**Background**

Small workshops, schools and laboratories want help with repetitive picking, placing and testing, but have no room for a fenced robot. A maker of small robots that sells from a catalogue needs a six-axis collaborative robot arm for them. It is bolted to a level bench, and people work beside it.

**Goals**

- Carry 3 kg at a reach of 622 mm, with every axis able to turn at 180°/s.
- Turn at least ±160° on five axes and ±140° at the elbow.
- Return to a taught point within ±0.05 mm.
- Hold any pose when power fails, and allow a trapped person to be freed without drive power.
- Have no cables outside the links and no turning seam that a finger can enter.
- Be guided by hand from the tool end, and give the tool 24 V at 1.5 A, two inputs, two outputs and an analogue pair.
- Let a joint's motor and electronics be changed without parting the links.

**Constraints**

- Mass: 17 kg at most, so that one person can place it.
- Bench: a 150 mm square pad, with four M6 bolts on a 110 mm circle and two 5 mm dowels on the same circle, 45° from the bolts. The supply plug may stand out.
- Tool face: ISO 9409-1-50-4-M6.
- Supply: an existing separate controller gives a CAN pair and 48 V on two outputs, which it can switch separately. The arm may draw 280 W in a working cycle. The controller's stop button cuts both outputs.
- Protection: IP54, indoors.
- Volume: 1,500 a year, at a factory cost of about 4,000 dollars.
- The maker cannot cut gears or wind motors, and assembles by hand with straight drivers and a small press.

## Design

**What the shoulder has to hold**

The steady load is greatest with the arm stretched out level. I start with 3 kg at 622 mm. I allow 4.4 kg for the upper arm, 2.6 kg for the forearm, 1.5 kg for each of the two wrist links and 0.7 kg for the tool end. The shoulder then holds (4.4 × 0.14 + 2.6 × 0.42 + 1.5 × 0.52 + 5.2 × 0.622) × 9.81 = 56 N·m. With the wrist bent, a load centred 50 mm off the tool face lies 520 + √(102² + 150²) = 701 mm out, which raises this to about 58 N·m. The elbow holds about 26 N·m in that pose.

From the first wrist axis that load lies 181 mm out. That gives 3 × 9.81 × 0.181 = 5.3 N·m for the load and at most 2.4 N·m for the links, so at most 7.7 N·m. The last two axes carry less. The base axis is vertical and only accelerates the arm.

**Links that pass each other**

If the upper arm and forearm shared one plane, tubes of 90 and 80 mm bent by 140° would overlap up to 118 mm along the forearm from the elbow's axis. That would need a fork almost half as long as the forearm. I set the upper arm 114 mm to the side instead and bring the forearm back over the base. The tubes then pass with 114 − 45 − 40 = 29 mm between them.

The links are 280 and 240 mm long, and the wrist adds 102 mm, which makes 622 mm.

**Six joints from two sizes**

One joint size throughout would be cheapest to tool. Large joints in the wrist would add about 0.7 kg each, or 0.7 × (0.52 + 0.52 + 0.58) × 9.81 = 11 N·m. The shoulder would then hold 69 N·m, above its gear's lasting 64. Small joints throughout fail outright, at 10 N·m against 21 for the load alone. So there are three large joints and three small ones, and all joints of one size share every piece. Both sizes share their boards.

A planetary gear with 3 arcminutes of play would move the tool by 622 × 3 / 3,438 = 0.5 mm, ten times the repeatability asked for. Strain wave gears of 100:1 have practically no such play. They are bought as units with their crossed roller bearings.

| | Large | Small |
|---|---|---|
| Gear, lasting / peak | 64 / 107 N·m | 10 / 28 N·m |
| Motor, rated | 0.95 N·m | 0.25 N·m |
| At the output, after losses | (0.95 − 0.05) × 100 × 0.75 − 1.2 = 66 N·m | (0.25 − 0.03) × 100 × 0.70 − 0.9 = 14.5 N·m |
| Worst steady load | 58 N·m | 7.7 N·m |
| Brake × ratio | 120 N·m | 30 N·m |

At 180°/s the output turns at 30 rpm and the motor at 3,000 rpm, its rated speed. At the shoulder, 107 − 58 = 49 N·m is left to accelerate about 4 kg·m², the motor's own rotor included, which takes some 0.25 s to full speed. The large output bearing bears 7.5 kN × 31.5 mm = 236 N·m of tilt at rest, about twice the shoulder's peak torque, which the base has to take as tilt.

**Gear, motor and boards in one barrel**

Each housing is a T: a barrel along the joint's axis and a port to the side. From the output come gear, shelf, frameless motor, brake, encoder rings, boards and cap. The large barrel is 90 mm across and 110 mm from seam plane to cap end. It takes a slim 82 mm version of the size 20 gear, which has to be made to order.

The shelf carries the gear on one side and the motor on the other. Two encoders read motor and output, so the arm knows its pose at switch-on. One board reads both rings, because a tube fixed to the output brings its angle back through the hollow motor shaft. A shim chosen from 0 to 1.6 mm sets the output reader's 0.4 mm air gap.

Twelve M3 screws join a large output to its link. At 2.5 kN each and a friction of 0.1 they hold 12 × 2,500 × 0.1 × 0.038 = 114 N·m, above the gear's peak, and a dowel clocks the joint.

**Power through turning joints**

Drives in the controller would send eighteen phase leads and twelve brake leads through the base joint. With a drive board in every joint, three bus leads chain through the arm: two power leads and one quad for control and data. They pass bores of 12 and 9 mm and twist by up to ±179° along the tube.

Drive power and control power are separate rails. If both open, the springs close all brakes. With only the control rail on, one brake at a time can be released while the bridges are dead, which frees a trapped person.

**Castings, tubes and turned pieces**

Housings, elbow and foot are gravity die cast in A356 on sand cores, treated to T6 and milled. At 4,500 housings of each size a year, milling from the solid would turn most of a 1.9 or 2.6 kg block into chips. Pressure die casting needs steel cores that can be drawn out, and the port widens from 66 to 81 mm behind its bolting ring.

A core can shift, so the narrowest places on the motor's way in are milled. Four milled flutes leave 0.9 mm beside the large brake carrier's ears.

The arm tubes are extruded 6061 with 4 mm walls. They are bonded onto turned spigots, so no screws show. At 107 N·m the large bond sees 107,000 / (π × 41.4² × 21) = 0.95 MPa. Caps and their rings are moulded in PC-ABS.

**The two ends**

The foot is 128 mm across. Its bolts stand in pockets cut into the cone, so the heads stay inside that circle. The supply socket and earth screw are in its side. The tool flange holds the standard face, a guiding button, an M12 socket and a small board for the tool's supply and signals.

**Keeping water out and grease in**

An X-ring seals each output on a hard-anodised collar. Its 1.78 mm cord sits in a 1.55 mm groove, a squeeze of 13%. Two lip seals keep gear grease from the motor, and a foam gasket lies under each cap. The foot plate is bedded in sealant.

**Build and service**

The links go together from foot to tool sleeve, each gear first onto the link that it drives and then into its housing. Tubes go onto their spigots after those are screwed down. Tested motors enter through the cap openings, followed by the output encoder rings, boards and caps. The tool end comes last. For service the same steps run backwards from the cap, and the links stay together. The brake comes out with the motor, so the arm has to be propped first.

**Check against the brief**

- Payload, reach and speed: 622 mm and 180°/s are met by the sums above. With 3 kg the shoulder's gear has only 64 − 58 = 6 N·m to spare on assumed link masses, so that sum has to be repeated with weighed links. The motors' rated torque also supposes that their heat gets away. How warm a closed joint runs in a working cycle isn't shown, and has to be worked out and then measured.
- Travel: met on the base and wrist axes with ±179°, and at the elbow with ±150° of its joint's ±162°. Missed at the shoulder: its joint turns ±179°, but a wide bench stops it at about ±110° from upright, where the elbow's housing touches. Reaching ±160° takes a shoulder axis more than 280 × cos 20° + 45 = 308 mm above the bench, not 140 mm, and a heavier foot whose flare the elbow clears. A foot that tall also stands in the way of a folded forearm and the tool, so its shape and the poses left near the ends of travel have to be worked out. First I ask the buyer whether ±110° will do. The last 12° of elbow are not usable: at 162° the second wrist housing lies 240 × sin 18° = 74 mm from the upper arm's axis, and the radii add up to 85. At 150° it lies 240 × sin 30° = 120 mm away. Its farthest corner reaches √(54² + 40²) = 67 mm, which with the arm's 45 makes 112, so that housing clears the arm however it is turned. The controller stops the elbow there, and keeps other folded poses apart.
- Repeatability: to be tested.
- Holding without power: met, as both brake sizes exceed their loads. Release without drive power: provided for by the separate rails; the push needed to turn a joint is to be tested, and a raised arm has to be held meanwhile. The drive boards therefore open a brake only in short pulses, so that an arm let go sinks in small steps; their length has to be tested.
- Cables and seams: met, with all leads inside and 0.5 mm seams. The 29 mm between folded tubes can still trap a hand, as can the closing gap between elbow and bench, and the wrist can close on the upper arm altogether. In all these poses the controller runs every axis slowly and stops it on contact, which the motor currents show. The clamping force has to be measured against ISO/TS 15066, and folded moves take longer.
- Hand guiding and tool supply: provided for by the button and the tool board, whose output is to be tested. There is no force sensor, so whether motor currents and encoders show a light push through the 100:1 gears needs a trial too.
- Service: met through the caps. The bonded tubes do not part.
- Mass: met, 15 kg against 17 kg at most.
- Bench and tool faces: met, with a 128 mm foot and both hole patterns.
- 280 W in a cycle and IP54: to be tested.
- Hand assembly: met, as straight drivers reach the screws in this order.
- Cost: not costed, so the 4,000 dollars are still open. Before release the bought units, above all the made-to-order gear, the castings and the assembly hours have to be priced at 1,500 arms a year. Shared joints, castings and moulded caps help to keep the cost down.

Other weak spots remain. The large gear's life is rated at a mean of 52 N·m, so moving 3 kg all day in the pose that takes 58 N·m shortens it, from 10,000 hours to 10,000 × (52 / 58)³ = 7,200 at 2,000 rpm. I have to ask the buyer whether that is enough. The twisting leads need a life test. The motor's tie screws take only 0.5 N·m, because the carrier's ears stand free and would bend. The foot may have a small shrinkage void behind a bolt pocket, so the first castings are X-rayed. The drive board's switching edges and the bus's resistance to static discharge need measuring on the first boards.

The pulsed brakes, the slow running in folded poses and the stop on contact are settings of the drive boards and the controller. I hold back the arm's release until all three are proven. The model that follows still has the lighter foot, with the shoulder axis at 140 mm, and the foot's casting die waits for the buyer's answer on the shoulder.

design.py (build123d, millimetres) builds the pieces and their assembly, and ends with product, the parts list, where each made piece names the folder of its shop programs. Its other words: bodies: what moves as one, the first standing still; joins: how the copies of a body hold; joints: a tree, each at 0 in the pose drawn; couples: gears, screws, belts and cables; cables: drawn only; order: each copy with the way it comes from, and how far; show: about six seconds of the product at work; stands: false if it is held, hung or bolted down; mounted: what a wall, door or bench holds; yearly: how many are made in a year; spec: the ratings, loads, sizes and flows of such a product; drives: what moves each axis; tools: tool points with their payload; unit: two parts of one bought reducer or screw. Part 1 of 3:

FILE: design.py
"""Six-axis collaborative arm, 3 kg payload, 622 mm reach: three large and three small joints, two tubes, an elbow and a foot."""
import functools
import math
from dataclasses import dataclass

from build123d import *


# ---------------------------------------------------------------- axes and pose
SHOULDER_HEIGHT = 140
UPPER_ARM, FOREARM = 280, 240
TOOL_LENGTH = 100                                        # J5's axis to the flange face
UPPER_ANGLE, FORE_ANGLE, WRIST_ANGLE = 40, 150, 130      # in the arm's plane, from +x toward +z
TRAVEL, ELBOW_TRAVEL = 179, 162
RATIO = 100

# ---------------------------------------------------------------- common to all joints
EDGE, LEAD_IN = 0.3, 0.5                                 # chamfers
PILOT_PLAY, GLUE_GAP, SLIP_FIT, BOND_GAP = 0.04, 0.04, 0.02, 0.15  # on the diameter
SEAM = 0.5                                               # gap between links that turn
WALL, PORT_WALL, BLEND, PORT_STEP = 3.5, 4.5, 6, 0.2
FACE_RING, PILOT_DEPTH = 13, 2                           # a link's bolting face
DOWEL_D, DOWEL_LENGTH, DOWEL_SUNK, DOWEL_SEAT, DOWEL_FIT, DOWEL_ANGLE = 3, 8, 5, 4, 0.03, 90
GEAR_DOWEL, GEAR_DOWEL_SUNK = 4, 4.5                     # clocks the circular spline in the shelf
GEAR_DOWEL_FIT = 0.01                                    # a light press, which leaves the spline's thin rim round
MARK_D, MARK_DEPTH, MARK_LENGTH, MATE_LENGTH = 1.5, 0.6, 3, 2  # zero notch, and its mate across the seam
FLANGE_TOP, FLANGE_SPIGOT, FLANGE_RECESS, FLANGE_HUB = 5, 6.3, 1, 12  # heights on the output flange
SEAL_CORD, SEAL_LOBE, SEAL_WAIST = 1.78, 0.4, 1.3        # the output's X-ring, to AS568
SEAL_GROOVE, SEAL_WIDTH, SEAL_Z, SEAL_GAP = 1.55, 2, 1.5, 0.25  # its groove in the housing's mouth, from the collar, and the gap beside it
SEAL_LEAD, SEAL_LEAD_ANGLE = 1.5, 20                     # the collar's lead-in, to ISO 3601-2
CORD, CORD_DROP, CORD_GROOVE, CORD_WIDTH = 1.5, 2.5, 1.25, 2  # static O-ring on the motor's pilot
RING_PILOT, ROLLER, ROLLER_Z = 1.5, 2.5, 12.5            # in the gear unit: spigots between its rings, and the crossed rollers
SHELF, REGISTER, CHAMBER_WALL, HEAD_WELL, HEAD_SINK = 7, 5, 3.25, 6.2, 3.3
SILL = 9                                                 # breadth of the sill in the large port, which ends behind the pilot's floor
STOCK, CAST_FILLET = 1, 2                                # left on castings for machining; inside corners
LIP, SPACER, END_TURNS = 1, 4, 3.5
CAM_WIDTH, CAM_PLATE, CAM_SPIGOT, CAM_RECESS, SHAFT_FLANGE = 6.5, 5, 1.5, 1, 3
FRAME_WALL, CARRIER_PLATE, CARRIER_WEB, CARRIER_PILOT, SPRING = 2, 5, 1.5, 1.5, 1
CARRIER_HUB, PILOT_WALL = 3, 1                           # round the rear bearing, and round the relief over the winding
TIE_ANGLES, TIE_SCREW, EAR_R, EAR_FILLET, LEAD_SLOT = (65, 115, 245, 295), 4, 3.6, 4.5, 8
MOTOR_PLAY = 0.9                                         # a side, from the brake carrier to the milled faces of the motor room
FLUTE_CUTTER, FLUTE_SWEEP, FLUTE_RUNOUT = 12, 6, 2       # the flutes that the carrier's ears go down: cutter, its arc, and length past the ears
PILLAR_CIRCLE, PILLAR_ANGLE = 27.5, 45

# Heights over the brake's seat
BRAKE_FLANGE, BRAKE_HUB, BRAKE_TOP = 2, 4, 10
NUT_FLANGE, NUT_TOP, RING_TOP = 10.4, 11.6, 13.5
TUBE_SHOULDER, RING_WEB, TUBE_THREAD = 10.7, 12.2, 12.5
ENCODER_BOARD_Z, GUARD_Z, DRIVE_BOARD_Z = 15, 18, 22.5
ENCODER_BOARD_T, GUARD_T, BOARD_T = 1, 1.5, 1.6
BOARD_R, BOARD_FLAT, CABLE_HOLE, TUBE_HOLE = 31, 29, 12, 16.8
SPACER_SHANK, SPACER_FIT = 4, 0.04                       # the stack's spacers are captive in the guard plate
BRIDGE_PITCH, BRIDGE_Y, GAP_PAD = 9, 20.2, (26, 4, 2)    # the half bridges, and the pad that leads their heat to the guard plate
# The link capacitors under the drive board: each row's x, first y and count, their pitch and body, and the room that the guard plate leaves round them
LINK_ROWS, LINK_PITCH, LINK_BODY, LINK_ROOM = ((19.6, 1, 4), (25, 1, 3), (-15.5, 2, 2), (-22.5, 8.6, 2), (-23, -4, 1)), 3.6, (3.2, 2.5), 1.5
LINK_CAPACITORS = [(x, first + LINK_PITCH * k) for x, first, count in LINK_ROWS for k in range(count)]
NUT_R, PIN_CIRCLE, PIN_HOLE = 17, 13.8, 2
SHAFT_PITCH, SHAFT_FLAT, SHAFT_RELIEF, TUBE_PITCH = 1, 0.7, 2, 0.5

# Nonius encoders of 32 pole pairs; a reader lies midway between the master track and the nonius track inside it
POLE_PAIRS = 32
MOTOR_POLE, MOTOR_TRACK_GAP, MOTOR_RING_BORE, MOTOR_RING_R = 2, 4, 15, 22.5     # iC-MU200: master track 40.74 across
OUTPUT_POLE, OUTPUT_TRACK_GAP, OUTPUT_RING_R = 1.28, 3.6, 14.5                  # iC-MU128: master track 26.08 across
MOTOR_READER = POLE_PAIRS * MOTOR_POLE / math.pi - MOTOR_TRACK_GAP / 2
OUTPUT_READER = POLE_PAIRS * OUTPUT_POLE / math.pi - OUTPUT_TRACK_GAP / 2
# The output's air gap is set to within 0.1 by a shim under its ring, chosen for each joint from none to twice the one drawn
READER_T, OUTPUT_AIR_GAP, SHIM, SHIM_STEP, RING_HUB_WALL = 0.9, 0.4, 0.8, 0.05, 2
RING_HUB, OUTPUT_RING_TOP = TUBE_SHOULDER + SHIM, ENCODER_BOARD_Z - READER_T - OUTPUT_AIR_GAP

# Leads through the joint
GROMMET_LIP, GROMMET_WALL, GROMMET_LENGTH, GROMMET_SQUEEZE = 3.5, 0.8, 10, 0.15
GRIP_SPAN, GRIP_WIDTH = 4.4, 2.2                         # the slot that holds the three bus leads
TIE_X, TIE_Y, TIE_HOLE, TIE_WIDTH, TIE_T, TIE_HEAD = -8.3, 7.6, 3.2, 2.5, 1, 4  # cable tie on the drive board

# Cap and ring
RING_WIDTH, RING_EDGE, RING_CROWN, RING_HEIGHT = 9.5, 1.3, 3, 4.2
RING_WALL, RING_POCKET = 1.6, 3.2
CAP_SCREW_INSET, CAP_SCREW_ANGLE, CAP_SCREW_SEAT, CAP_SCREW_WELL = 4, 45, 1, 6.2
CAP_RIM, CAP_RECESS, CAP_FLANGE, CAP_WALL, CAP_SKIRT, CAP_PLAY = 1.5, 3, 1.7, 2, 1.4, 0.2
BOSS_R, BOSS_LENGTH, GASKET_T, GASKET_WIDTH = 4.3, 14, 2, 3.2
LUG_WIDTH, LUG_HOLE, GASKET_WEB = 5.2, 3.2, 2
GATE_FLAT = 0.6                                          # on the cap's rim, under the ring: keeps the gate's vestige off the housing

# Spigots that the arm tubes are bonded on
TUBE_WALL, SPIGOT_LENGTH = 4, 22
KEY_Z, KEY_PROUD, KEYWAY_DEPTH, KEYWAY_LENGTH, KEYWAY_CORNER = 3.5, 1, 2, 6, 1.25

# Elbow
ELBOW_REACH, ELBOW_FULLNESS, ELBOW_SECTIONS = 60, 3, 13

# Foot: four 6.7 holes on a 110 circle, a 5 H7 dowel hole and a slot
FOOT_R, FOOT_BAND, FOOT_CONE, FOOT_DRAFT = 64, 20, 70, 2
BOLT_CIRCLE, BOLT_HOLE, BOLT_SEAT = 55, 6.7, 13          # the seat takes an ISO 7089 M6 washer
POCKET_ROOT, POCKET_ANGLE = 6.8, 52
FOOT_WALL, FOOT_NECK, FOOT_SOLE, FOOT_OPENING = 4.5, 6, 6, 38
FOOT_DOWEL, FOOT_DOWEL_DEPTH, FOOT_SLOT = 5, 10, 2
PLATE_R, PLATE_T, PLATE_RECESS, PLATE_SCREWS = 47, 1.5, 3.5, 42.5
INLET_Z, INLET_SEAT, INLET_DEPTH, INLET_BOSS, FOOT_TURN = 12.5, 60, 26, 12, 135
EARTH_Y, EARTH_SEAT, EARTH_WELL, EARTH_DEPTH, EARTH_BOSS = 17, 59, 9, 7.5, 46

# Tool end: ISO 9409-1-50-4-M6
SLEEVE_LENGTH, TOOL_SPIGOT_D, TOOL_SPIGOT = 13.5, 63, 6
TOOL_RECESS_D, TOOL_CIRCLE, TOOL_THREAD, TOOL_DOWEL = 31.5, 25, 12.5, 6
TOOL_SCREW_COUNT, TOOL_SCREW_CIRCLE, TOOL_SCREW_SEAT, TOOL_SCREW_WELL = 8, 33.5, -36.5, 6.5
TOOL_TWIST = 90 / TOOL_SCREW_COUNT                       # sets the gear's screws in the sleeve between the flange's
BUTTON_Z, BUTTON_ANGLE, SOCKET_ANGLE, PANEL_SEAT = -28.5, 180, 90, 38
PANEL_LENGTH, PANEL_RIM = 10, 2                          # thread and head of button and sockets
TOOL_ROOM, TOOL_LEDGE, TOOL_WELL, TOOL_FLOOR = 28, -19.5, 19, -37
LOOP_X, LOOP_R, LOOP_Z = 7, 9, -7                        # service loop of the bus leads in the sleeve
TOOL_BOARD_R, TOOL_BOARD_CIRCLE, TOOL_BOARD_ANGLE = 27, 23.5, 0
SLEEVE_BORE = TOOL_BOARD_R                               # the sleeve's pilot stands outside the board and its live pads

CLEAR = {2: 2.2, 2.5: 2.9, 3: 3.4, 4: 4.5}               # clearance holes
PITCH = {2: 0.4, 2.5: 0.45, 3: 0.5, 4: 0.7, 6: 1}
BOARD_HOLE, BOARD_THREAD, M3_THREAD = 2.7, 5.5, 7
TUBE_TOP = ENCODER_BOARD_Z + ENCODER_BOARD_T
SHORT_SPACER, STACK_SPACER = GUARD_Z - TUBE_TOP, DRIVE_BOARD_Z - TUBE_TOP
TOOL_BOARD_Z = TOOL_LEDGE + SHORT_SPACER
BASE = (Align.CENTER, Align.CENTER, Align.MIN)
TOP = (Align.CENTER, Align.CENTER, Align.MAX)


@dataclass(frozen=True)
class Joint:
    """One size of joint. z runs from the output seam to the cap, and the side port points along +x."""
    name: str
    r: float                # housing
    out: float              # seam to the port's axis
    port: float             # axis to the port's face
    length: float
    opening: float          # radius of the cable way in a bolting face
    gear: int               # strain wave size
    gear_r: float
    bolts: int
    bolt_r: float           # ring of screws on the output
    bolt_length: int
    brim: float             # top of the flexspline's brim
    outer_top: float        # top of the output bearing's outer ring
    spline_z: float         # underside of the circular spline
    shelf: float            # its top, on the housing's shelf
    spline_r: float
    spline_screws: int
    spline_bolt_r: float
    spline_bolt_length: int
    cup_r: float            # flexspline
    nose_r: float           # the motor frame's pilot
    floor: float            # floor of the motor frame
    stator_r: float
    gap_r: float            # air gap
    stack: float
    rotor_hub: float        # stands out toward the rear bearing
    bearing: tuple          # number, bore, outside, width, inner ring's outside
    shaft_seal: tuple       # bore, outside, width
    tube_seal: tuple        # bore, outside, width
    output_seal: tuple      # AS568 size, free bore
    cam_r: float            # bore of the wave generator's flexible bearing
    flange_r: float         # the motor shaft's flange, inside that bore
    cam_screw: float
    cam_bolt_r: float
    relief: bool            # the carrier's pilot is hollowed over the winding
    brake_r: float
    tie_length: int

    bore = property(lambda j: j.r - WALL)
    chamber = property(lambda j: j.r - CHAMBER_WALL)
    seal_r = property(lambda j: j.chamber - SEAL_GAP)
    seal_seat = property(lambda j: j.seal_r + SEAL_GROOVE)
    shelf_top = property(lambda j: j.shelf + SHELF)
    shaft_r = property(lambda j: j.bearing[1] / 2)
    shaft_bore = property(lambda j: j.tube_r + 0.5)
    seat_r = property(lambda j: j.bearing[2] / 2)
    collar_r = property(lambda j: j.bearing[4] / 2 - 0.1)
    tube_r = property(lambda j: j.tube_seal[0] / 2)
    tube_seat = property(lambda j: j.tube_r - 0.5)
    tube_bore = property(lambda j: j.tube_r - 1.5)
    front_bearing = property(lambda j: j.floor - j.bearing[3])
    nose = property(lambda j: j.front_bearing - LIP - j.shaft_seal[2])
    shaft_end = property(lambda j: j.nose - 0.5 - SHAFT_FLANGE)
    seal_floor = property(lambda j: j.shaft_end + CAM_SPIGOT + j.tube_seal[2])
    stack_z = property(lambda j: j.floor + SPACER)
    rear_bearing = property(lambda j: j.stack_z + j.stack + j.rotor_hub)
    spring_z = property(lambda j: j.rear_bearing + j.bearing[3])
    brake_z = property(lambda j: j.spring_z + SPRING + CARRIER_WEB)
    frame_top = property(lambda j: j.brake_z - CARRIER_PLATE)
    frame_r = property(lambda j: j.stator_r + FRAME_WALL)
    frame_seat = property(lambda j: j.frame_r + 0.5)
    lead_slot = property(lambda j: j.stator_r - 2)
    relief_radii = property(lambda j: (j.seat_r + CARRIER_HUB, j.stator_r - PILOT_WALL))
    tie_r = property(lambda j: j.stator_r + 5)
    carrier_r = property(lambda j: max(j.frame_r, BOARD_R))
    flute_r = property(lambda j: j.tie_r + EAR_R + MOTOR_PLAY)
    flute_floor = property(lambda j: j.frame_top - FLUTE_RUNOUT)
    boss_face = property(lambda j: j.carrier_r + MOTOR_PLAY)
    bosses_milled = property(lambda j: j.cap_screw_r - BOSS_R < j.boss_face)
    cord_z = property(lambda j: j.shelf_top - CORD_DROP)
    brim_r = property(lambda j: j.bolt_r - 4.5)
    brim_pilot = property(lambda j: j.bolt_r - 3)
    roller_r = property(lambda j: j.bolt_r - 6.5)
    spline_pilot = property(lambda j: j.spline_bolt_r - 2.3)
    spline_thread = property(lambda j: j.spline_z - (j.shelf_top - HEAD_SINK - j.spline_bolt_length) + 1.2)
    cap_screw_r = property(lambda j: j.r - CAP_SCREW_INSET)
    disc_r = property(lambda j: min(j.brake_r - 6, PILLAR_CIRCLE - 5.5))
    land_r = property(lambda j: j.r - 3.5)
    cap_flat = property(lambda j: j.r - CAP_RIM - CAP_PLAY - GATE_FLAT)
    port_face = property(lambda j: Plane((j.port, 0, j.out), x_dir=(0, 0, -1), z_dir=(1, 0, 0)))


LARGE = Joint("Large", r=45, out=60, port=54, length=110, opening=33,
              gear=20, gear_r=41, bolts=12, bolt_r=38, bolt_length=30, brim=7.5, outer_top=22, spline_z=25.5, shelf=34,
              spline_r=35, spline_screws=16, spline_bolt_r=31, spline_bolt_length=20, cup_r=25.5, nose_r=26.5,
              floor=47, stator_r=32.5, gap_r=19.5, stack=19, rotor_hub=1, bearing=(6804, 20, 32, 7, 23.8),
              shaft_seal=(24, 32, 4), tube_seal=(15, 21, 3), output_seal=("042", 82.27), cam_r=18.5, flange_r=17.3, cam_screw=2.5, cam_bolt_r=14.5,
              relief=True, brake_r=32, tie_length=50)
SMALL = Joint("Small", r=40, out=54, port=48, length=99.5, opening=27,
              gear=14, gear_r=35, bolts=8, bolt_r=32, bolt_length=25, brim=7.5, outer_top=17, spline_z=22.5, shelf=28.5,
              spline_r=25, spline_screws=8, spline_bolt_r=22, spline_bolt_length=16, cup_r=17.8, nose_r=18,
              floor=40.5, stator_r=27.5, gap_r=16.5, stack=14, rotor_hub=4, bearing=(6803, 17, 26, 5, 19.9),
              shaft_seal=(19, 27, 4), tube_seal=(12, 16, 3), output_seal=("040", 72.75), cam_r=12.5, flange_r=12.4, cam_screw=2, cam_bolt_r=10.5,
              relief=False, brake_r=24, tie_length=45)

FOOT_HEIGHT = SHOULDER_HEIGHT - LARGE.out
SIDE_OFFSET = LARGE.out + LARGE.port
WRIST_OFFSET = SMALL.out + SMALL.port
TOOL_FACE = SMALL.out - TOOL_LENGTH
UPPER_TUBE = UPPER_ARM - 2 * LARGE.port
FORE_TUBE = FOREARM - ELBOW_REACH - SMALL.port
UPPER_TWIST, FORE_TWIST = 0, 180
FOOT_TOP_FACE = Plane.XY.offset(FOOT_HEIGHT)
ELBOW_GEAR_FACE = Plane.XY.offset(LARGE.port)
ELBOW_TUBE_FACE = Plane((ELBOW_REACH, 0, 0), x_dir=(0, 0, -1), z_dir=(1, 0, 0))
SLEEVE_GEAR_FACE = Plane.XY.rotated((0, 0, TOOL_TWIST))


@dataclass(frozen=True)
class Fitting:
    """A button or socket that is screwed into a spot face from outside."""
    thread: float
    pitch: float
    head: float
    length: float           # behind the seat

    seat = property(lambda f: f.head + 1)


BUTTON = Fitting(12, 1, 14, 16)
TOOL_SOCKET = Fitting(16, 1.5, 18, 13)                   # M12 female to IEC 61076-2-101, with the M16 x 1.5 panel thread
SUPPLY_SOCKET = Fitting(15, 1, 18, 22)                   # push-pull, size 2


@dataclass(frozen=True)
class Plug:
    """A keyed side-entry socket with its plug in it. The lead leaves the origin along +x."""
    width: float
    height: float
    socket: float           # length of the socket
    plug: float             # length of the plug that stands out
    pitch: float = 0        # of the power contacts


BUS_PLUG, MOTOR_PLUG = Plug(9, 5.5, 9.9, 7.5, 3.5), Plug(12.5, 5.5, 9.9, 7.5, 3.5)  # Molex Ultra-Fit
TOOL_BUS_PLUG = Plug(9.6, 4.4, 9.9, 7.5, 3)                                      # Molex Micro-Fit 3.0
CONTROL_PLUG, THERMISTOR_PLUG = Plug(8.3, 4.2, 4.1, 2), Plug(4, 2.9, 4.3, 2)
SIGNAL_PLUG, BRAKE_PLUG, IO_PLUG = Plug(10, 2.9, 4.3, 2), Plug(5.8, 4.2, 4.1, 2), Plug(17, 2, 6, 1.5)
# Where each lead leaves its plug: x, y, heading, and the board's side
DRIVE_PLUGS = {"port bus": (26.5, 4.3, 0, 1), "port control": (26.5, -6, 0, 1), "tube bus": (-10, 4.3, 0, 1), "tube control": (-10, -6, 0, 1),
               "motor": (0, 27, 90, 1), "thermistor": (11, 26.5, 90, 1), "brake": (-8.5, -25.5, 270, 1), "encoder": (3, -27, 270, 1)}
ENCODER_PLUG = (3, -29.5, 270, -1)
PEG_HOLE, PEG_BACK = 3, 4.6                              # the pegs of the power sockets
TOOL_PLUGS = {"bus": (-7.3, 3, 0, 1), "control": (-7.3, -7.5, 0, 1), "button": (-7, -11, 180, -1), "socket": (2, 4, 90, -1)}


# ================================================================ sketches and features
def outline(points):
    """A profile's corners; a third number breaks that corner by so much."""
    corners = []
    for before, (r, z, *size), after in zip(points[-1:] + points[:-1], points, points[1:] + points[:1]):
        for other in (before, after) if size else ():
            share = size[0] / math.dist((r, z), other[:2])
            corners.append((r + (other[0] - r) * share, z + (other[1] - z) * share))
        if not size:
            corners.append((r, z))
    return corners


def section(points, *rounded):
    """Half the section of a round piece, as radius and height; rounded: the corners that have a casting's fillet."""
    with BuildSketch(Plane.XZ) as sketch:
        Polygon(*outline(points), align=None)
        for corner in rounded:
            fillet(sketch.vertices().sort_by_distance(points[corner])[0], CAST_FILLET)
    return sketch.sketch


def band(inner, outer, low, high, edge=0):
    """The profile of a plain ring."""
    return [(r, z, edge) if edge else (r, z) for r, z in ((inner, low), (outer, low), (outer, high), (inner, high))]


def polar(radius, angle):
    return radius * math.cos(math.radians(angle)), radius * math.sin(math.radians(angle))


def circle(radius, count, start=0):
    return [polar(radius, start + k * 360 / count) for k in range(count)]


def bore(plane, spots, d, depth):
    """Holes that go down from a plane."""
    with Locations(*[plane * Pos(x, y) for x, y in spots]):
        Cylinder(d / 2, depth, align=TOP, mode=Mode.SUBTRACT)


def tap(plane, spots, d, depth):
    """Blind threads, drilled two pitches deeper."""
    bore(plane, spots, d, depth)
    bore(plane, spots, d - PITCH[d], depth + 2 * PITCH[d])


def tapped(spots, d, top, bottom):
    """The threads of a bought part."""
    return [{"male": False, "d": d, "pitch": PITCH[d], "from": [x, y, top], "to": [x, y, bottom]} for x, y in spots]


def output_bolts(j):
    return circle(j.bolt_r, j.bolts, 180 / j.bolts)


def spline_bolts(j):
    return circle(j.spline_bolt_r, j.spline_screws, 180 / j.spline_screws)


def dowel_spot(j):
    return [polar(j.bolt_r, DOWEL_ANGLE)]


def gear_dowel_spot(j):
    return [polar(j.spline_bolt_r, DOWEL_ANGLE)]


def tie_spots(j):
    return [polar(j.tie_r, angle) for angle in TIE_ANGLES]


def cap_spots(j):
    return circle(j.cap_screw_r, 4, CAP_SCREW_ANGLE)


def cam_spots(j):
    return circle(j.cam_bolt_r, 4, 45)


def mark_spot(radius, angle):
    return [polar(radius + MARK_D / 2 - MARK_DEPTH, angle)]


PILLARS = circle(PILLAR_CIRCLE, 4, PILLAR_ANGLE)


def dowel_hole(plane, spots, d, depth):
    """Reamed, and drilled one deeper."""
    bore(plane, spots, d, depth)
    bore(plane, spots, round(d) - 0.2, depth + 1)


def bolting_face(j, plane):
    """The face that takes an output flange or a tube spigot: pilot with lead-in, ring of M3, dowel hole."""
    pilot = [(0, -PILOT_DEPTH), (j.gear_r, -PILOT_DEPTH), (j.gear_r, -EDGE), (j.gear_r + EDGE, 0), (0, 0)]
    revolve(plane * section(pilot), Axis(plane.origin, plane.z_dir), mode=Mode.SUBTRACT)
    floor = plane.offset(-PILOT_DEPTH)
    tap(floor, output_bolts(j), 3, M3_THREAD)
    dowel_hole(floor, dowel_spot(j), DOWEL_D - DOWEL_FIT, DOWEL_SUNK)


# ================================================================ housings
@functools.cache
def housing_skin(j, stock=0):
    """Barrel and side port with their blend; stock lengthens the three ends."""
    with BuildPart() as skin:
        with Locations((0, 0, SEAM - stock)):
            Cylinder(j.r, 2 * j.out + 2 * BLEND, rotation=(0, 0, 180), align=BASE)
        with BuildSketch(j.port_face.offset(-j.port)):
            Circle(j.r - PORT_STEP)
        extrude(amount=j.port + stock + BLEND)
        fillet(skin.edges().filter_by(GeomType.BSPLINE), BLEND)
        split(bisect_by=Plane.XY.offset(j.length + stock), keep=Keep.BOTTOM)
        split(bisect_by=Plane.YZ.offset(j.port + stock), keep=Keep.BOTTOM)
    return skin.part


@functools.cache
def housing_room(j, past=1):
    """The hollow as the sand core leaves it: gear chamber, shelf, motor room with the cap's bosses, and the port"""
    shelf_low, shelf_high = j.shelf - REGISTER - STOCK, j.shelf_top + STOCK
    with BuildPart() as room:
        with BuildSketch(j.port_face.offset(-j.port)):
            Circle(j.r - PORT_WALL)
        extrude(amount=j.port - FACE_RING)
        with Locations((0, 0, shelf_low)):
            Cylinder(2 * j.r, shelf_high - shelf_low, align=BASE, mode=Mode.SUBTRACT)
        revolve(section([(0, -past), (j.chamber - STOCK, -past), (j.chamber - STOCK, shelf_low), (j.spline_r - STOCK, shelf_low), (j.spline_r - STOCK, j.shelf - STOCK),
                         (j.nose_r - STOCK, j.shelf - STOCK), (j.nose_r - STOCK, shelf_high), (j.bore, shelf_high), (j.bore, j.length + past), (0, j.length + past)], 2, 7), Axis.Z)
        with BuildSketch(j.port_face.offset(-FACE_RING)):
            Circle(j.opening)
        extrude(amount=FACE_RING + past)
        if j.out - j.opening < shelf_low + WALL:    # a sill across the cable way keeps the wall round the gear chamber's corner whole
            with Locations((j.port - FACE_RING, 0, 0)):
                Box(SILL, 2 * j.opening, j.shelf, align=(Align.MIN, Align.CENTER, Align.MIN), mode=Mode.SUBTRACT)
            fillet(room.edges().sort_by_distance((j.port - FACE_RING, 0, j.shelf))[0], CAST_FILLET)
        with Locations(*[(x, y, j.length - BOSS_LENGTH) for x, y in cap_spots(j)]):
            Cylinder(BOSS_R, BOSS_LENGTH + past, align=BASE, mode=Mode.SUBTRACT)
    return room.part


def ear_flutes(j):
    """A flute in the motor room's wall for each ear of the brake carrier and its tie screw's head, concentric with the motor's seat"""
    with BuildSketch(Plane.XY.offset(j.flute_floor)) as sketch:
        for angle in TIE_ANGLES:
            with BuildLine(mode=Mode.PRIVATE):
                arc = CenterArc((0, 0), j.flute_r - FLUTE_CUTTER / 2, angle - FLUTE_SWEEP / 2, FLUTE_SWEEP)
            SlotArc(arc, FLUTE_CUTTER)
    return sketch.sketch


def housing(j):
    with BuildPart() as part:
        add(housing_skin(j))
        add(housing_room(j), mode=Mode.SUBTRACT)
        # Mouth with the seal's groove, gear register and motor seat, each with its lead-in
        register, rough, seal = j.shelf - REGISTER, j.shelf_top + STOCK, SEAL_Z + SEAL_WIDTH
        revolve(section([(0, SEAM), (j.chamber + EDGE, SEAM), (j.chamber, SEAM + EDGE), (j.chamber, SEAL_Z), (j.seal_seat, SEAL_Z),
                         (j.seal_seat, seal), (j.chamber, seal), (j.chamber, register),
                         (j.spline_r, register, EDGE), (j.spline_r, j.shelf), (j.nose_r, j.shelf), (j.nose_r, j.shelf_top, LEAD_IN), (j.frame_seat, j.shelf_top),
                         (j.frame_seat, rough), (0, rough)]), Axis.Z, mode=Mode.SUBTRACT)
        shelf = Plane.XY.offset(j.shelf_top)
        bore(shelf, spline_bolts(j), CLEAR[3], SHELF)
        bore(shelf, spline_bolts(j), HEAD_WELL, HEAD_SINK)
        bore(shelf, gear_dowel_spot(j), GEAR_DOWEL + DOWEL_FIT, SHELF)
        bore(shelf, tie_spots(j), TIE_SCREW, SHELF + REGISTER)
        bore(shelf.offset(STOCK + CAST_FILLET), tie_spots(j), HEAD_WELL, STOCK + CAST_FILLET + HEAD_SINK)
        # Wherever motor and boards pass close, the room is milled, so that a shifted core cannot narrow their way
        extrude(ear_flutes(j), j.length - j.flute_floor, mode=Mode.SUBTRACT)
        if j.bosses_milled:
            bore(Plane.XY.offset(j.length), [(0, 0)], 2 * j.boss_face, BOSS_LENGTH)
        bore(Plane.XY.offset(j.length), [(0, 0)], 2 * (j.r - CAP_RIM), CAP_RECESS)
        tap(Plane.XY.offset(j.length - CAP_RECESS), cap_spots(j), 3, M3_THREAD + 0.5)
        bolting_face(j, j.port_face)
        bore(Plane.XY.offset(SEAM + MARK_LENGTH), mark_spot(j.r, 180), MARK_D, MARK_LENGTH)
        bore(j.port_face, mark_spot(j.r - PORT_STEP, 0), MARK_D, MATE_LENGTH)
    return part.part


def make_large_housing():
    return housing(LARGE)


def make_small_housing():
    return housing(SMALL)


# ================================================================ caps
def cap_profile(j):
    crown, rim = j.r - RING_WIDTH - CAP_PLAY / 2, j.r - CAP_RIM - CAP_PLAY
    return [(0, RING_HEIGHT - CAP_WALL), (crown - CAP_SKIRT - 0.2, RING_HEIGHT - CAP_WALL), (crown - CAP_SKIRT, -CAP_FLANGE), (rim, -CAP_FLANGE),
            (rim, 0), (crown, 0), (crown - 0.1, RING_HEIGHT, EDGE), (0, RING_HEIGHT)]


def screw_notches(j, width=LUG_WIDTH + 2 * CAP_PLAY):
    """Open notches for the ring's four lugs"""
    with BuildSketch() as sketch:
        with PolarLocations(j.cap_screw_r + CAP_SCREW_INSET, 4, CAP_SCREW_ANGLE):
            SlotCenterToCenter(2 * CAP_SCREW_INSET, width)
    return sketch.sketch


def cap(j):
    with BuildPart() as part:
        revolve(section(cap_profile(j)), Axis.Z)
        extrude(screw_notches(j), -CAP_FLANGE, mode=Mode.SUBTRACT)
        split(bisect_by=Plane.YZ.offset(j.cap_flat), keep=Keep.BOTTOM)
    return part.part


def ring_pockets(j):
    """Core the ring out between its screws"""
    inner = j.r - RING_WIDTH + RING_WALL
    with BuildSketch() as sketch:
        Circle(inner + RING_POCKET)
        Circle(inner, mode=Mode.SUBTRACT)
        with Locations(*cap_spots(j)):
            Circle(CAP_SCREW_WELL / 2 + RING_WALL, mode=Mode.SUBTRACT)
    return sketch.sketch


def cap_ring(j):
    """Holds the cap's flange on its gasket. The screws draw four lugs onto the housing's bosses, which sets the gasket's squeeze."""
    inner = j.r - RING_WIDTH
    with BuildPart() as part:
        with BuildSketch(Plane.XZ):
            with BuildLine():
                Polyline((inner, RING_HEIGHT), (inner + 0.1, 0), (j.r, 0), (j.r, RING_EDGE))
                ThreePointArc((j.r, RING_EDGE), (j.cap_screw_r, RING_CROWN), (inner, RING_HEIGHT))
            make_face()
        revolve(axis=Axis.Z)
        extrude(ring_pockets(j), RING_WALL, mode=Mode.SUBTRACT)
        with BuildSketch():     # lugs
            add(screw_notches(j, LUG_WIDTH) - screw_notches(j, LUG_HOLE))
            Circle(j.r - CAP_RIM - CAP_PLAY, mode=Mode.INTERSECT)
        extrude(amount=-CAP_RECESS)
        top = Plane.XY.offset(RING_HEIGHT)
        bore(top, cap_spots(j), CAP_SCREW_WELL, RING_HEIGHT - CAP_SCREW_SEAT)
        bore(top, cap_spots(j), LUG_HOLE, RING_HEIGHT)
    return part.part


def cap_gasket(j):
    """Closed-cell foam, drawn free in the middle of its gap, which squeezes it by 35%; it seals inside the screws"""
    outer = j.r - CAP_RIM - CAP_PLAY
    with BuildPart() as part:
        with BuildSketch():
            Circle(outer - GASKET_WIDTH)
            with Locations(*cap_spots(j)):
                Circle(LUG_WIDTH / 2 + CAP_PLAY + GASKET_WEB, mode=Mode.SUBTRACT)
        window = extrude(amount=GASKET_T, mode=Mode.PRIVATE)
        Cylinder(outer, GASKET_T, align=BASE)
        add(window, mode=Mode.SUBTRACT)
        extrude(screw_notches(j), GASKET_T, mode=Mode.SUBTRACT)
    return part.part


def make_large_cap():
    return cap(LARGE)


def make_small_cap():
    return cap(SMALL)


def make_large_cap_ring():
    return cap_ring(LARGE)


def make_small_cap_ring():
    return cap_ring(SMALL)


def make_large_cap_gasket():
    return cap_gasket(LARGE)


def make_small_cap_gasket():
    return cap_gasket(SMALL)


# ================================================================ output side of a joint
def flange_profile(j):
    pilot, collar, hole = j.gear_r - PILOT_PLAY / 2, j.seal_r, j.tube_seat
    spigot, hub, recess = j.brim_r - PILOT_PLAY / 2, j.tube_r + 3, j.opening - 2
    lead = collar - SEAL_LEAD * math.tan(math.radians(SEAL_LEAD_ANGLE))
    return [(hole, FLANGE_RECESS), (recess, FLANGE_RECESS), (recess, -PILOT_DEPTH, EDGE), (pilot, -PILOT_DEPTH, LEAD_IN), (pilot, SEAM), (collar, SEAM),
            (collar, FLANGE_TOP - SEAL_LEAD), (lead, FLANGE_TOP), (spigot, FLANGE_TOP), (spigot, FLANGE_SPIGOT, EDGE), (hub, FLANGE_SPIGOT),
            (hub, FLANGE_HUB, LEAD_IN), (hole, FLANGE_HUB, 0.2)]


def output_flange(j):
    """Centres the gear on the link; the greased output seal runs on its hard-anodised collar."""
    with BuildPart() as part:
        revolve(section(flange_profile(j)), Axis.Z)
        top = Plane.XY.offset(FLANGE_TOP)
        bore(top, output_bolts(j), CLEAR[3], FLANGE_TOP + PILOT_DEPTH)
        bore(top, dowel_spot(j), DOWEL_D + DOWEL_FIT, FLANGE_TOP + PILOT_DEPTH)
    return part.part


def cable_tube_profile(j):
    """Glued into the flange in a centring jig, and hard where the tube seal runs. A nut clamps the output's encoder ring and its shim against the rear shoulder."""
    top, shoulder, seat = j.brake_z + TUBE_TOP, j.brake_z + TUBE_SHOULDER, j.tube_seat - SLIP_FIT / 2
    return [(j.tube_bore, FLANGE_RECESS), (seat, FLANGE_RECESS, EDGE), (seat, FLANGE_HUB), (j.tube_r, FLANGE_HUB),
            (j.tube_r, shoulder, 0.2), (seat, shoulder), (seat, top, EDGE), (j.tube_bore, top)]


def cable_tube(j):
    with BuildPart() as part:
        revolve(section(cable_tube_profile(j)), Axis.Z)
    return part.part


def make_large_output_flange():
    return output_flange(LARGE)


def make_small_output_flange():
    return output_flange(SMALL)


def make_large_cable_tube():
    return cable_tube(LARGE)


def make_small_cable_tube():
    return cable_tube(SMALL)


# ================================================================ motor
def frame_profile(j):
    nose, seal, lip = j.nose_r - PILOT_PLAY / 2, j.shaft_seal[1] / 2, j.seat_r - 1.5
    stator, winding, seat = j.stator_r + GLUE_GAP / 2, j.stator_r - 1, j.seat_r + SLIP_FIT / 2
    root, low, high = j.nose_r - CORD_GROOVE, j.cord_z - CORD_WIDTH / 2, j.cord_z + CORD_WIDTH / 2
    return [(seal, j.nose, EDGE), (nose, j.nose, LEAD_IN), (nose, low), (root, low), (root, high), (nose, high),
            (nose, j.shelf_top), (j.frame_r, j.shelf_top, EDGE), (j.frame_r, j.frame_top, EDGE),
            (stator, j.frame_top, EDGE), (stator, j.stack_z), (winding, j.stack_z), (winding, j.floor), (seat, j.floor, EDGE),
            (seat, j.front_bearing), (lip, j.front_bearing), (lip, j.front_bearing - LIP), (seal, j.front_bearing - LIP)]


def motor_frame(j):
    """Holds stator, front bearing and shaft seal in line. The bearing is glued, so that it takes the cam's thrust when the frame is warm."""
    with BuildPart() as part:
        revolve(section(frame_profile(j)), Axis.Z)
    return part.part


def shaft_profile(j):
    flange, land, seal = j.flange_r, j.shaft_seal[0] / 2, j.tube_seal[1] / 2
    back, end, relief = j.shaft_end + SHAFT_FLANGE, j.brake_z + BRAKE_TOP, j.brake_z + BRAKE_HUB - 0.5
    root = j.shaft_r - SHAFT_FLAT
    return [(seal, j.shaft_end, EDGE), (flange, j.shaft_end, EDGE), (flange, back, EDGE), (land, back), (land, j.front_bearing, EDGE), (j.shaft_r, j.front_bearing),
            (j.shaft_r, relief - SHAFT_RELIEF), (root, relief - SHAFT_RELIEF), (root, relief), (j.shaft_r, relief), (j.shaft_r, end, SHAFT_FLAT),
            (j.shaft_bore, end), (j.shaft_bore, j.seal_floor), (seal, j.seal_floor, LEAD_IN)]


def motor_shaft(j):
    """Hollow; two flats drive the brake's hub, and a fine thread takes the nut."""
    with BuildPart() as part:
        revolve(section(shaft_profile(j)), Axis.Z)
        with Locations((0, 0, j.spring_z - 0.5)):
            with PolarLocations(j.shaft_r - SHAFT_FLAT, 2):
                Box(2, 2 * j.shaft_r, j.length, align=(Align.MIN, Align.CENTER, Align.MIN), mode=Mode.SUBTRACT)
        bore(Plane.XY.offset(j.shaft_end + SHAFT_FLANGE), cam_spots(j), j.cam_screw, SHAFT_FLANGE)
    return part.part


def sleeve_profile(j):
    return band(j.shaft_r + PILOT_PLAY, j.collar_r, 0, SPACER, 0.2)


def clamping_sleeve(j):
    with BuildPart() as part:
        revolve(section(sleeve_profile(j)), Axis.Z)
    return part.part


def nut_profile(j):
    """From the brake's seat."""
    rim, body = NUT_R - GLUE_GAP / 2, j.shaft_r + 2.5
    return [(j.shaft_r, BRAKE_HUB), (body, BRAKE_HUB, EDGE), (body, NUT_FLANGE), (rim, NUT_FLANGE), (rim, NUT_TOP, EDGE), (j.shaft_r, NUT_TOP)]


def shaft_nut(j):
    """Clamps bearings, rotor and brake hub against the shaft's shoulder; locked with thread adhesive.
    The motor's encoder ring sits on its face and stays with it: the spanner's holes lie inside the ring."""
    with BuildPart() as part:
        revolve(section(nut_profile(j)), Axis.Z)
        bore(Plane.XY.offset(NUT_TOP), circle(PIN_CIRCLE, 2), PIN_HOLE, NUT_TOP - NUT_FLANGE)
    return part.part


def carrier_profile(j):
    pilot, hub, rim, web = j.stator_r, j.seat_r + CARRIER_HUB, j.tie_r + EAR_R + 0.5, j.seat_r - 2.5
    low, seat, slide = j.frame_top - CARRIER_PILOT, j.spring_z + SPRING, j.seat_r + SLIP_FIT / 2
    return [(slide, j.rear_bearing, EDGE), (hub, j.rear_bearing, EDGE), (hub, low), (pilot, low, LEAD_IN), (pilot, j.frame_top), (rim, j.frame_top),
            (rim, j.brake_z), (web, j.brake_z), (web, seat), (slide, seat)]


def carrier_plan(j):
    """A disc with four ears, which leaves the cables their way."""
    with BuildSketch() as sketch:
        Circle(j.carrier_r)
        with Locations(*tie_spots(j)):
            Circle(EAR_R)
        fillet([v for v in sketch.vertices() if abs(math.hypot(v.X, v.Y) - j.carrier_r) < 0.01 and abs(v.Y) > 1], EAR_FILLET)
    return sketch.sketch


def brake_carrier(j):
    """The motor's rear shield: the rear bearing slides in it against the wave spring, and it carries brake and pillars."""
    with BuildPart() as part:
        revolve(section(carrier_profile(j)), Axis.Z)
        extrude(carrier_plan(j), j.length, mode=Mode.INTERSECT)
        with BuildSketch():
            with Locations((0, j.lead_slot + LEAD_SLOT / 2)):
                SlotCenterToCenter(LEAD_SLOT, LEAD_SLOT, rotation=90)
        extrude(amount=j.length, mode=Mode.SUBTRACT)
        top = Plane.XY.offset(j.brake_z)
        bore(top, tie_spots(j), CLEAR[TIE_SCREW], CARRIER_PLATE)
        bore(top, PILLARS, 2.5, CARRIER_PLATE)
        if j.relief:
            revolve(section(band(*j.relief_radii, j.frame_top - CARRIER_PILOT, j.frame_top)), Axis.Z, mode=Mode.SUBTRACT)
        else:
            bore(top.offset(-CARRIER_PLATE), PILLARS, CLEAR[3], CARRIER_PILOT)
    return part.part


def make_large_motor_frame():
    return motor_frame(LARGE)


def make_small_motor_frame():
    return motor_frame(SMALL)


def make_large_motor_shaft():
    return motor_shaft(LARGE)


def make_small_motor_shaft():
    return motor_shaft(SMALL)


def make_large_clamping_sleeve():
    return clamping_sleeve(LARGE)


def make_small_clamping_sleeve():
    return clamping_sleeve(SMALL)


def make_large_shaft_nut():
    return shaft_nut(LARGE)


def make_small_shaft_nut():
    return shaft_nut(SMALL)


def make_large_brake_carrier():
    return brake_carrier(LARGE)


def make_small_brake_carrier():
    return brake_carrier(SMALL)


# ================================================================ boards and guard plate
def stack_plate(thickness, hole, *more):
    """Round, with flats that let the leads pass; each of more is (spots, diameter)."""
    with BuildPart() as part:
        with BuildSketch():
            Circle(BOARD_R)
            Rectangle(2 * BOARD_FLAT, 2 * BOARD_FLAT, mode=Mode.INTERSECT)
            Circle(hole / 2, mode=Mode.SUBTRACT)
            with Locations(*PILLARS):
                Circle(BOARD_HOLE / 2, mode=Mode.SUBTRACT)
        extrude(amount=thickness)
        for spots, d in more:
            bore(Plane.XY.offset(thickness), spots, d, thickness)
    return part.part


def make_encoder_board():
    return stack_plate(ENCODER_BOARD_T, TUBE_HOLE)


def make_guard_plate():
    """Notched from two opposite flats, so that no link capacitor hangs over its metal."""
    with BuildPart() as part:
        add(stack_plate(GUARD_T, TUBE_HOLE, (PILLARS, SPACER_SHANK)))
        for side in (1, -1):
            xs, ys = zip(*[(abs(x), y) for x, y in LINK_CAPACITORS if side * x > 0])
            floor = min(xs) - LINK_BODY[0] / 2 - LINK_ROOM
            with BuildSketch():
                with Locations((side * (floor + BOARD_R / 2), (min(ys) + max(ys)) / 2)):
                    Rectangle(BOARD_R, max(ys) - min(ys) + LINK_BODY[1] + 2 * LINK_ROOM)
            extrude(amount=GUARD_T, mode=Mode.SUBTRACT)
            fillet(part.edges(Select.LAST).filter_by(Axis.Z), LINK_ROOM)
    return part.part


def make_drive_board():
    back, (x, y) = BUS_PLUG.plug + PEG_BACK, DRIVE_PLUGS["motor"][:2]
    pegs = [(DRIVE_PLUGS[name][0] - back, DRIVE_PLUGS[name][1]) for name in ("port bus", "tube bus")]
    return stack_plate(BOARD_T, CABLE_HOLE, (pegs + [(x, y - back)], PEG_HOLE), ([(TIE_X, TIE_Y), (TIE_X, -TIE_Y)], TIE_HOLE))


TOOL_BOARD_SCREWS = circle(TOOL_BOARD_CIRCLE, 3, TOOL_BOARD_ANGLE)

def make_tool_board():
    with BuildPart() as part:
        Cylinder(TOOL_BOARD_R, BOARD_T, align=BASE)
        bore(Plane.XY.offset(BOARD_T), TOOL_BOARD_SCREWS, BOARD_HOLE, BOARD_T)
    return part.part


# ================================================================ arm tubes
def spigot_profile(j):
    pilot, land, inner = j.gear_r - PILOT_PLAY / 2, j.land_r - BOND_GAP / 2, j.opening - 1
    return [(inner, -PILOT_DEPTH, LEAD_IN), (pilot, -PILOT_DEPTH, LEAD_IN), (pilot, SEAM), (land, SEAM), (land, SPIGOT_LENGTH, LEAD_IN), (inner, SPIGOT_LENGTH, LEAD_IN)]


def key_plane(j):
    """The tip of the dowel that stands out of a spigot's land and clocks the tube."""
    return Plane((j.land_r + KEY_PROUD, 0, KEY_Z), x_dir=(0, 1, 0), z_dir=(1, 0, 0))


def tube_spigot(j):
    """Bolted and dowelled to a port"""
    with BuildPart() as part:
        revolve(section(spigot_profile(j)), Axis.Z)
        bore(Plane.XY.offset(SPIGOT_LENGTH), output_bolts(j), CLEAR[3], SPIGOT_LENGTH + PILOT_DEPTH)
        under = Plane.XY.offset(-PILOT_DEPTH)
        bore(under.offset(DOWEL_SEAT), dowel_spot(j), DOWEL_D + DOWEL_FIT, DOWEL_SEAT)
        bore(under.offset(DOWEL_SEAT + 1), dowel_spot(j), DOWEL_D - 0.2, DOWEL_SEAT + 1)
        bore(key_plane(j), [(0, 0)], DOWEL_D - DOWEL_FIT, 2 * DOWEL_LENGTH)
    return part.part


def tube_end(j):
    """The bore at one end, from the face inward: the land that is bonded on the spigot"""
    return [(j.land_r, 0, LEAD_IN), (j.land_r, SPIGOT_LENGTH + 1), (j.r - TUBE_WALL, SPIGOT_LENGTH + 2)]


def tube_profile(j, length):
    return [(j.r, 0, EDGE), (j.r, length, EDGE), *[(r, length - z, *edge) for r, z, *edge in tube_end(j)], *tube_end(j)[::-1]]


def arm_tube(j, length, twist):
    """Its faces seat on the ports, and a keyway in each end sets both axes parallel; twist: from the first keyway to the second."""
    with BuildPart() as part:
        revolve(section(tube_profile(j, length)), Axis.Z)
        for z, angle in ((0, 0), (length - KEYWAY_LENGTH, twist)):
            with BuildSketch(Plane.XY.offset(z)):
                with PolarLocations(j.land_r, 1, angle):
                    RectangleRounded(2 * KEYWAY_DEPTH, DOWEL_D + PILOT_PLAY, KEYWAY_CORNER)
            extrude(amount=KEYWAY_LENGTH, mode=Mode.SUBTRACT)
    return part.part


def make_large_tube_spigot():
    return tube_spigot(LARGE)


def make_small_tube_spigot():
    return tube_spigot(SMALL)


def make_upper_arm_tube():
    return arm_tube(LARGE, UPPER_TUBE, UPPER_TWIST)


def make_forearm_tube():
    return arm_tube(SMALL, FORE_TUBE, FORE_TWIST)


# ================================================================ elbow
def elbow_sections(wall=0):
    """Sections that fan round the inner corner, from J3's face (along +z) to the forearm's (along +x)."""
    corner, faces = Vector(ELBOW_REACH, 0, LARGE.port), []
    for k in range(ELBOW_SECTIONS):
        t = k / (ELBOW_SECTIONS - 1)
        c, s = (abs(v) for v in polar(1, 90 * t))
        full = (c ** ELBOW_FULLNESS + s ** ELBOW_FULLNESS) ** (-1 / ELBOW_FULLNESS)
        throat = corner - Vector((ELBOW_REACH - LARGE.r) * c, 0, (LARGE.port - SMALL.r) * s)
        back = corner - Vector((ELBOW_REACH + LARGE.r) * c, 0, (LARGE.port + SMALL.r) * s) * full
        across = (throat - back).normalized()
        width = LARGE.r + (SMALL.r - LARGE.r) * t * t * (3 - 2 * t)
        depth = max((throat - back).length / 2, width)
        plane = Plane((throat + back) / 2, x_dir=across, z_dir=across.cross(Vector(0, 1, 0)))
        faces.append(Face(Wire([Edge.make_ellipse(depth - wall, width - wall, plane)])))
    return faces


@functools.cache
def elbow_skin():
    with BuildPart() as skin:
        loft(elbow_sections())
    return skin.part


@functools.cache
def elbow_room(past=1):
    with BuildPart() as room:
        loft(elbow_sections(WALL))
        for face in (ELBOW_GEAR_FACE, ELBOW_TUBE_FACE):
            split(bisect_by=face.offset(-FACE_RING), keep=Keep.BOTTOM)
        for j, face in ((LARGE, ELBOW_GEAR_FACE), (SMALL, ELBOW_TUBE_FACE)):
            with BuildSketch(face.offset(-FACE_RING - 1)):
                Circle(j.opening)
            extrude(amount=FACE_RING + 1 + past)
    return room.part


def make_elbow():
    with BuildPart() as part:
        add(elbow_skin())
        add(elbow_room(), mode=Mode.SUBTRACT)
        bolting_face(LARGE, ELBOW_GEAR_FACE)
        bolting_face(SMALL, ELBOW_TUBE_FACE)
        bore(ELBOW_GEAR_FACE, mark_spot(LARGE.r, 0), MARK_D, MATE_LENGTH)
    return part.part


# ================================================================ foot
FOOT_BOLTS = circle(BOLT_CIRCLE, 4, 45)
PLATE_SPOTS = circle(PLATE_SCREWS, 4, 45)
FOOT_MARK_ANGLE = 90 - FOOT_TURN
INLET_PLANE = Plane((INLET_SEAT, 0, INLET_Z), x_dir=(0, 1, 0), z_dir=(1, 0, 0))
EARTH_PLANE = INLET_PLANE.offset(EARTH_SEAT - INLET_SEAT)


def pocket_plan(z, grow=0):
    """The four V-shaped bolt pockets at one height."""
    root, reach = POCKET_ROOT + grow, FOOT_R / 2
    tip = -root / math.sin(math.radians(POCKET_ANGLE))
    with BuildSketch() as pocket:
        x, y = polar(reach, POCKET_ANGLE)
        Polygon((tip, 0), (tip + x, -y), (tip + x, y), align=None)
        fillet(pocket.vertices().sort_by(Axis.X)[0], root)
    return [Pos(0, 0, z) * place * pocket.face() for place in PolarLocations(BOLT_CIRCLE, 4, 45).locations]


@functools.cache
def foot_skin(stock=0):
    """The band and the neck lean by the die's draft"""
    lean = math.tan(math.radians(FOOT_DRAFT))
    with BuildPart() as skin:
        with BuildSketch(Plane.XZ) as profile:
            Polygon((0, -stock), (FOOT_R + stock * lean, -stock), (FOOT_R - FOOT_BAND * lean, FOOT_BAND), (LARGE.r + (FOOT_HEIGHT - FOOT_CONE) * lean, FOOT_CONE),
                    (LARGE.r - stock * lean, FOOT_HEIGHT + stock), (0, FOOT_HEIGHT + stock), align=None)
            fillet([v for v in profile.vertices() if FOOT_BAND - 1 < v.Y < FOOT_CONE + 1], BLEND)
        revolve(axis=Axis.Z)
        floor = FOOT_BAND + STOCK
        for low, high in zip(pocket_plan(floor), pocket_plan(FOOT_CONE, (FOOT_CONE - floor) * lean / 2)):
            loft([low, high], mode=Mode.SUBTRACT)
    return skin.part


@functools.cache
def foot_room(past=1):
    """The hollow between bolt pads, dowel bosses and the inlet's boss"""
    roof, band_r = FOOT_HEIGHT - FACE_RING, FOOT_R - FOOT_WALL - 0.5
    with BuildPart() as room:
        revolve(section([(0, FOOT_SOLE + PLATE_RECESS), (band_r, FOOT_SOLE + PLATE_RECESS), (band_r, FOOT_BAND - 1), (LARGE.r - FOOT_NECK, roof), (0, roof)], 1, 3), Axis.Z)
        extrude(pocket_plan(0, FOOT_WALL), roof, dir=(0, 0, 1), mode=Mode.SUBTRACT)
        with Locations((0, BOLT_CIRCLE + 2), (0, -BOLT_CIRCLE - 2)):
            Cylinder(FOOT_DOWEL + 3, FOOT_DOWEL_DEPTH + 5, align=BASE, mode=Mode.SUBTRACT)
        with Locations((INLET_SEAT - PANEL_LENGTH + 1, -INLET_BOSS, 0)):
            Box(PANEL_LENGTH, EARTH_Y + INLET_BOSS + 6, INLET_Z + INLET_BOSS - 1, align=(Align.MIN, Align.MIN, Align.MIN), mode=Mode.SUBTRACT)
        with Locations((EARTH_BOSS, EARTH_Y, 0)):
            Box(PANEL_LENGTH, EARTH_WELL, INLET_Z + EARTH_WELL / 2, align=(Align.MIN, Align.CENTER, Align.MIN), mode=Mode.SUBTRACT)
        with Locations((0, 0, -past)):
            Cylinder(FOOT_OPENING, FOOT_BAND + past, align=BASE)
        with Locations((0, 0, roof)):
            Cylinder(LARGE.opening, FACE_RING + past, align=BASE)
    return room.part


def make_foot():
    sole = Plane.XY.rotated((180, 0, 0))
    with BuildPart() as part:
        add(foot_skin())
        add(foot_room(), mode=Mode.SUBTRACT)
        bolting_face(LARGE, FOOT_TOP_FACE)
        bore(FOOT_TOP_FACE, mark_spot(LARGE.r, FOOT_MARK_ANGLE), MARK_D, MARK_LENGTH)
        bore(Plane.XY.offset(FOOT_BAND + 2 * STOCK), FOOT_BOLTS, BOLT_SEAT, 2 * STOCK)
        bore(Plane.XY.offset(FOOT_BAND), FOOT_BOLTS, BOLT_HOLE, FOOT_BAND)
        # Underside and inlet
        bore(sole, [(0, 0)], 2 * PLATE_R + 1, PLATE_RECESS)
        tap(sole.offset(-PLATE_RECESS), PLATE_SPOTS, 3, M3_THREAD)
        bore(sole, [(0, BOLT_CIRCLE)], FOOT_DOWEL, FOOT_DOWEL_DEPTH)
        bore(sole, [(0, BOLT_CIRCLE)], FOOT_DOWEL - 0.2, FOOT_DOWEL_DEPTH + 1)
        with BuildSketch():
            with Locations((0, BOLT_CIRCLE)):
                SlotCenterToCenter(FOOT_SLOT, FOOT_DOWEL, rotation=90)
        extrude(amount=FOOT_DOWEL_DEPTH, mode=Mode.SUBTRACT)
        bore(INLET_PLANE.offset(5), [(0, 0)], SUPPLY_SOCKET.seat, 5)
        bore(INLET_PLANE, [(0, 0)], SUPPLY_SOCKET.thread, INLET_DEPTH)
        bore(EARTH_PLANE.offset(5), [(EARTH_Y, 0)], EARTH_WELL, 5)
        tap(EARTH_PLANE, [(EARTH_Y, 0)], 4, EARTH_DEPTH)
    return part.part


def make_foot_plate():
    """Closes the foot from below; it and its screws are bedded in sealant"""
    with BuildPart() as part:
        Cylinder(PLATE_R, PLATE_T, align=BASE)
        bore(Plane.XY.offset(PLATE_T), PLATE_SPOTS, CLEAR[3], PLATE_T)
    return part.part


# ================================================================ tool end, in J6's frame
TOOL_SCREWS = circle(TOOL_SCREW_CIRCLE, TOOL_SCREW_COUNT, 180 / TOOL_SCREW_COUNT)
SLEEVE_DOWEL = [(TOOL_SCREW_CIRCLE, 0)]                  # the flange goes back on the sleeve one way only
FITTINGS = {"button": (BUTTON, BUTTON_ANGLE), "socket": (TOOL_SOCKET, SOCKET_ANGLE)}
TOOL_THREADS = circle(TOOL_CIRCLE, 4, 45)
TOOL_DOWEL_SPOT = [polar(TOOL_CIRCLE, SOCKET_ANGLE)]
TOOL_SHOULDER = TOOL_FACE + TOOL_SPIGOT
SLEEVE_PILOT = TOOL_ROOM - PILOT_PLAY / 2
SLEEVE_PROFILE = [(SLEEVE_BORE, -SLEEVE_LENGTH - PILOT_DEPTH), (SLEEVE_PILOT, -SLEEVE_LENGTH - PILOT_DEPTH, LEAD_IN), (SLEEVE_PILOT, -SLEEVE_LENGTH),
                  (SMALL.r, -SLEEVE_LENGTH, 0.2), (SMALL.r, 0, EDGE), (SMALL.gear_r, 0, EDGE), (SMALL.gear_r, -PILOT_DEPTH), (SLEEVE_BORE, -PILOT_DEPTH, LEAD_IN)]
TOOL_PROFILE = [(0, TOOL_SHOULDER), (TOOL_RECESS_D / 2, TOOL_SHOULDER), (TOOL_RECESS_D / 2, TOOL_FACE, LEAD_IN), (TOOL_SPIGOT_D / 2, TOOL_FACE, LEAD_IN),
                (TOOL_SPIGOT_D / 2, TOOL_SHOULDER), (SMALL.r, TOOL_SHOULDER, LEAD_IN), (SMALL.r, -SLEEVE_LENGTH, 0.2), (TOOL_ROOM, -SLEEVE_LENGTH, EDGE),
                (TOOL_ROOM, TOOL_LEDGE), (TOOL_WELL, TOOL_LEDGE, LEAD_IN), (TOOL_WELL, TOOL_FLOOR), (0, TOOL_FLOOR)]


def panel_plane(angle):
    """The seat of the button or the tool socket."""
    return Plane((*polar(PANEL_SEAT, angle), BUTTON_Z), x_dir=(0, 0, 1), z_dir=(*polar(1, angle), 0))


def from_below(z, spots):
    """A plane that looks down, and the spots as seen on it."""
    return Plane((0, 0, z), x_dir=(1, 0, 0), z_dir=(0, 0, -1)), [(x, -y) for x, y in spots]


def make_tool_sleeve():
    with BuildPart() as part:
        revolve(section(SLEEVE_PROFILE), Axis.Z)
        bolting_face(SMALL, SLEEVE_GEAR_FACE)
        tap(*from_below(-SLEEVE_LENGTH, TOOL_SCREWS), 3, M3_THREAD + 1)
        dowel_hole(*from_below(-SLEEVE_LENGTH, SLEEVE_DOWEL), DOWEL_D - DOWEL_FIT, DOWEL_SUNK)
        bore(Plane.XY, mark_spot(SMALL.r, 180), MARK_D, MATE_LENGTH)
    return part.part


def make_tool_flange():
    with BuildPart() as part:
        revolve(section(TOOL_PROFILE), Axis.Z)
        tap(*from_below(TOOL_FACE, TOOL_THREADS), 6, TOOL_THREAD)
        bore(*from_below(TOOL_FACE, TOOL_DOWEL_SPOT), TOOL_DOWEL, TOOL_SPIGOT)
        bore(*from_below(TOOL_FACE, TOOL_DOWEL_SPOT), TOOL_DOWEL - 0.2, TOOL_SPIGOT + 1)
        bore(*from_below(TOOL_FACE, TOOL_SCREWS), TOOL_SCREW_WELL, TOOL_SCREW_SEAT - TOOL_FACE)
        bore(*from_below(TOOL_FACE, TOOL_SCREWS), CLEAR[3], -TOOL_FACE)
        tap(Plane.XY.offset(TOOL_LEDGE), TOOL_BOARD_SCREWS, 2.5, BOARD_THREAD)
        dowel_hole(Plane.XY.offset(-SLEEVE_LENGTH), SLEEVE_DOWEL, DOWEL_D + DOWEL_FIT, DOWEL_SEAT)
        for fitting, angle in FITTINGS.values():
            bore(panel_plane(angle).offset(3), [(0, 0)], fitting.seat, 3)
            bore(panel_plane(angle), [(0, 0)], fitting.thread, PANEL_SEAT - TOOL_WELL + 3)
    return part.part


# ================================================================ bought parts
# The gear comes as one aligned unit with its crossed roller bearing: the rings are spigoted into each other, with O-rings between them.
# The large one is the slim size 20 that gear works build for arms of this diameter: teeth, cup and cam of the usual 90 unit, and so its torques,
# on a thin bearing 82 across (3.5 rollers on a 63 circle, 7.5 kN static, which is 235 N m of tilt)
def round_part(profile, *holes):
    """A turned part; each of holes is (height, spots, diameter, depth)."""
    with BuildPart() as part:
        revolve(section(profile), Axis.Z)
        for z, spots, d, depth in holes:
            bore(Plane.XY.offset(z), spots, d, depth)
    return part.part


def flexspline(j):
    """The spigot on its brim centres it in the bearing's outer ring."""
    skin, top, lip = 0.5, j.shelf - 1, j.brim + RING_PILOT
    return round_part([(j.brim_r, FLANGE_TOP, EDGE), (j.gear_r, FLANGE_TOP), (j.gear_r, j.brim), (j.brim_pilot, j.brim), (j.brim_pilot, lip, EDGE), (j.brim_r, lip),
                       (j.brim_r, j.brim), (j.cup_r, j.brim), (j.cup_r, top), (j.cup_r - skin, top), (j.cup_r - skin, j.brim - skin), (j.brim_r, j.brim - skin)],
                      (j.brim, output_bolts(j), CLEAR[3], j.brim - FLANGE_TOP))
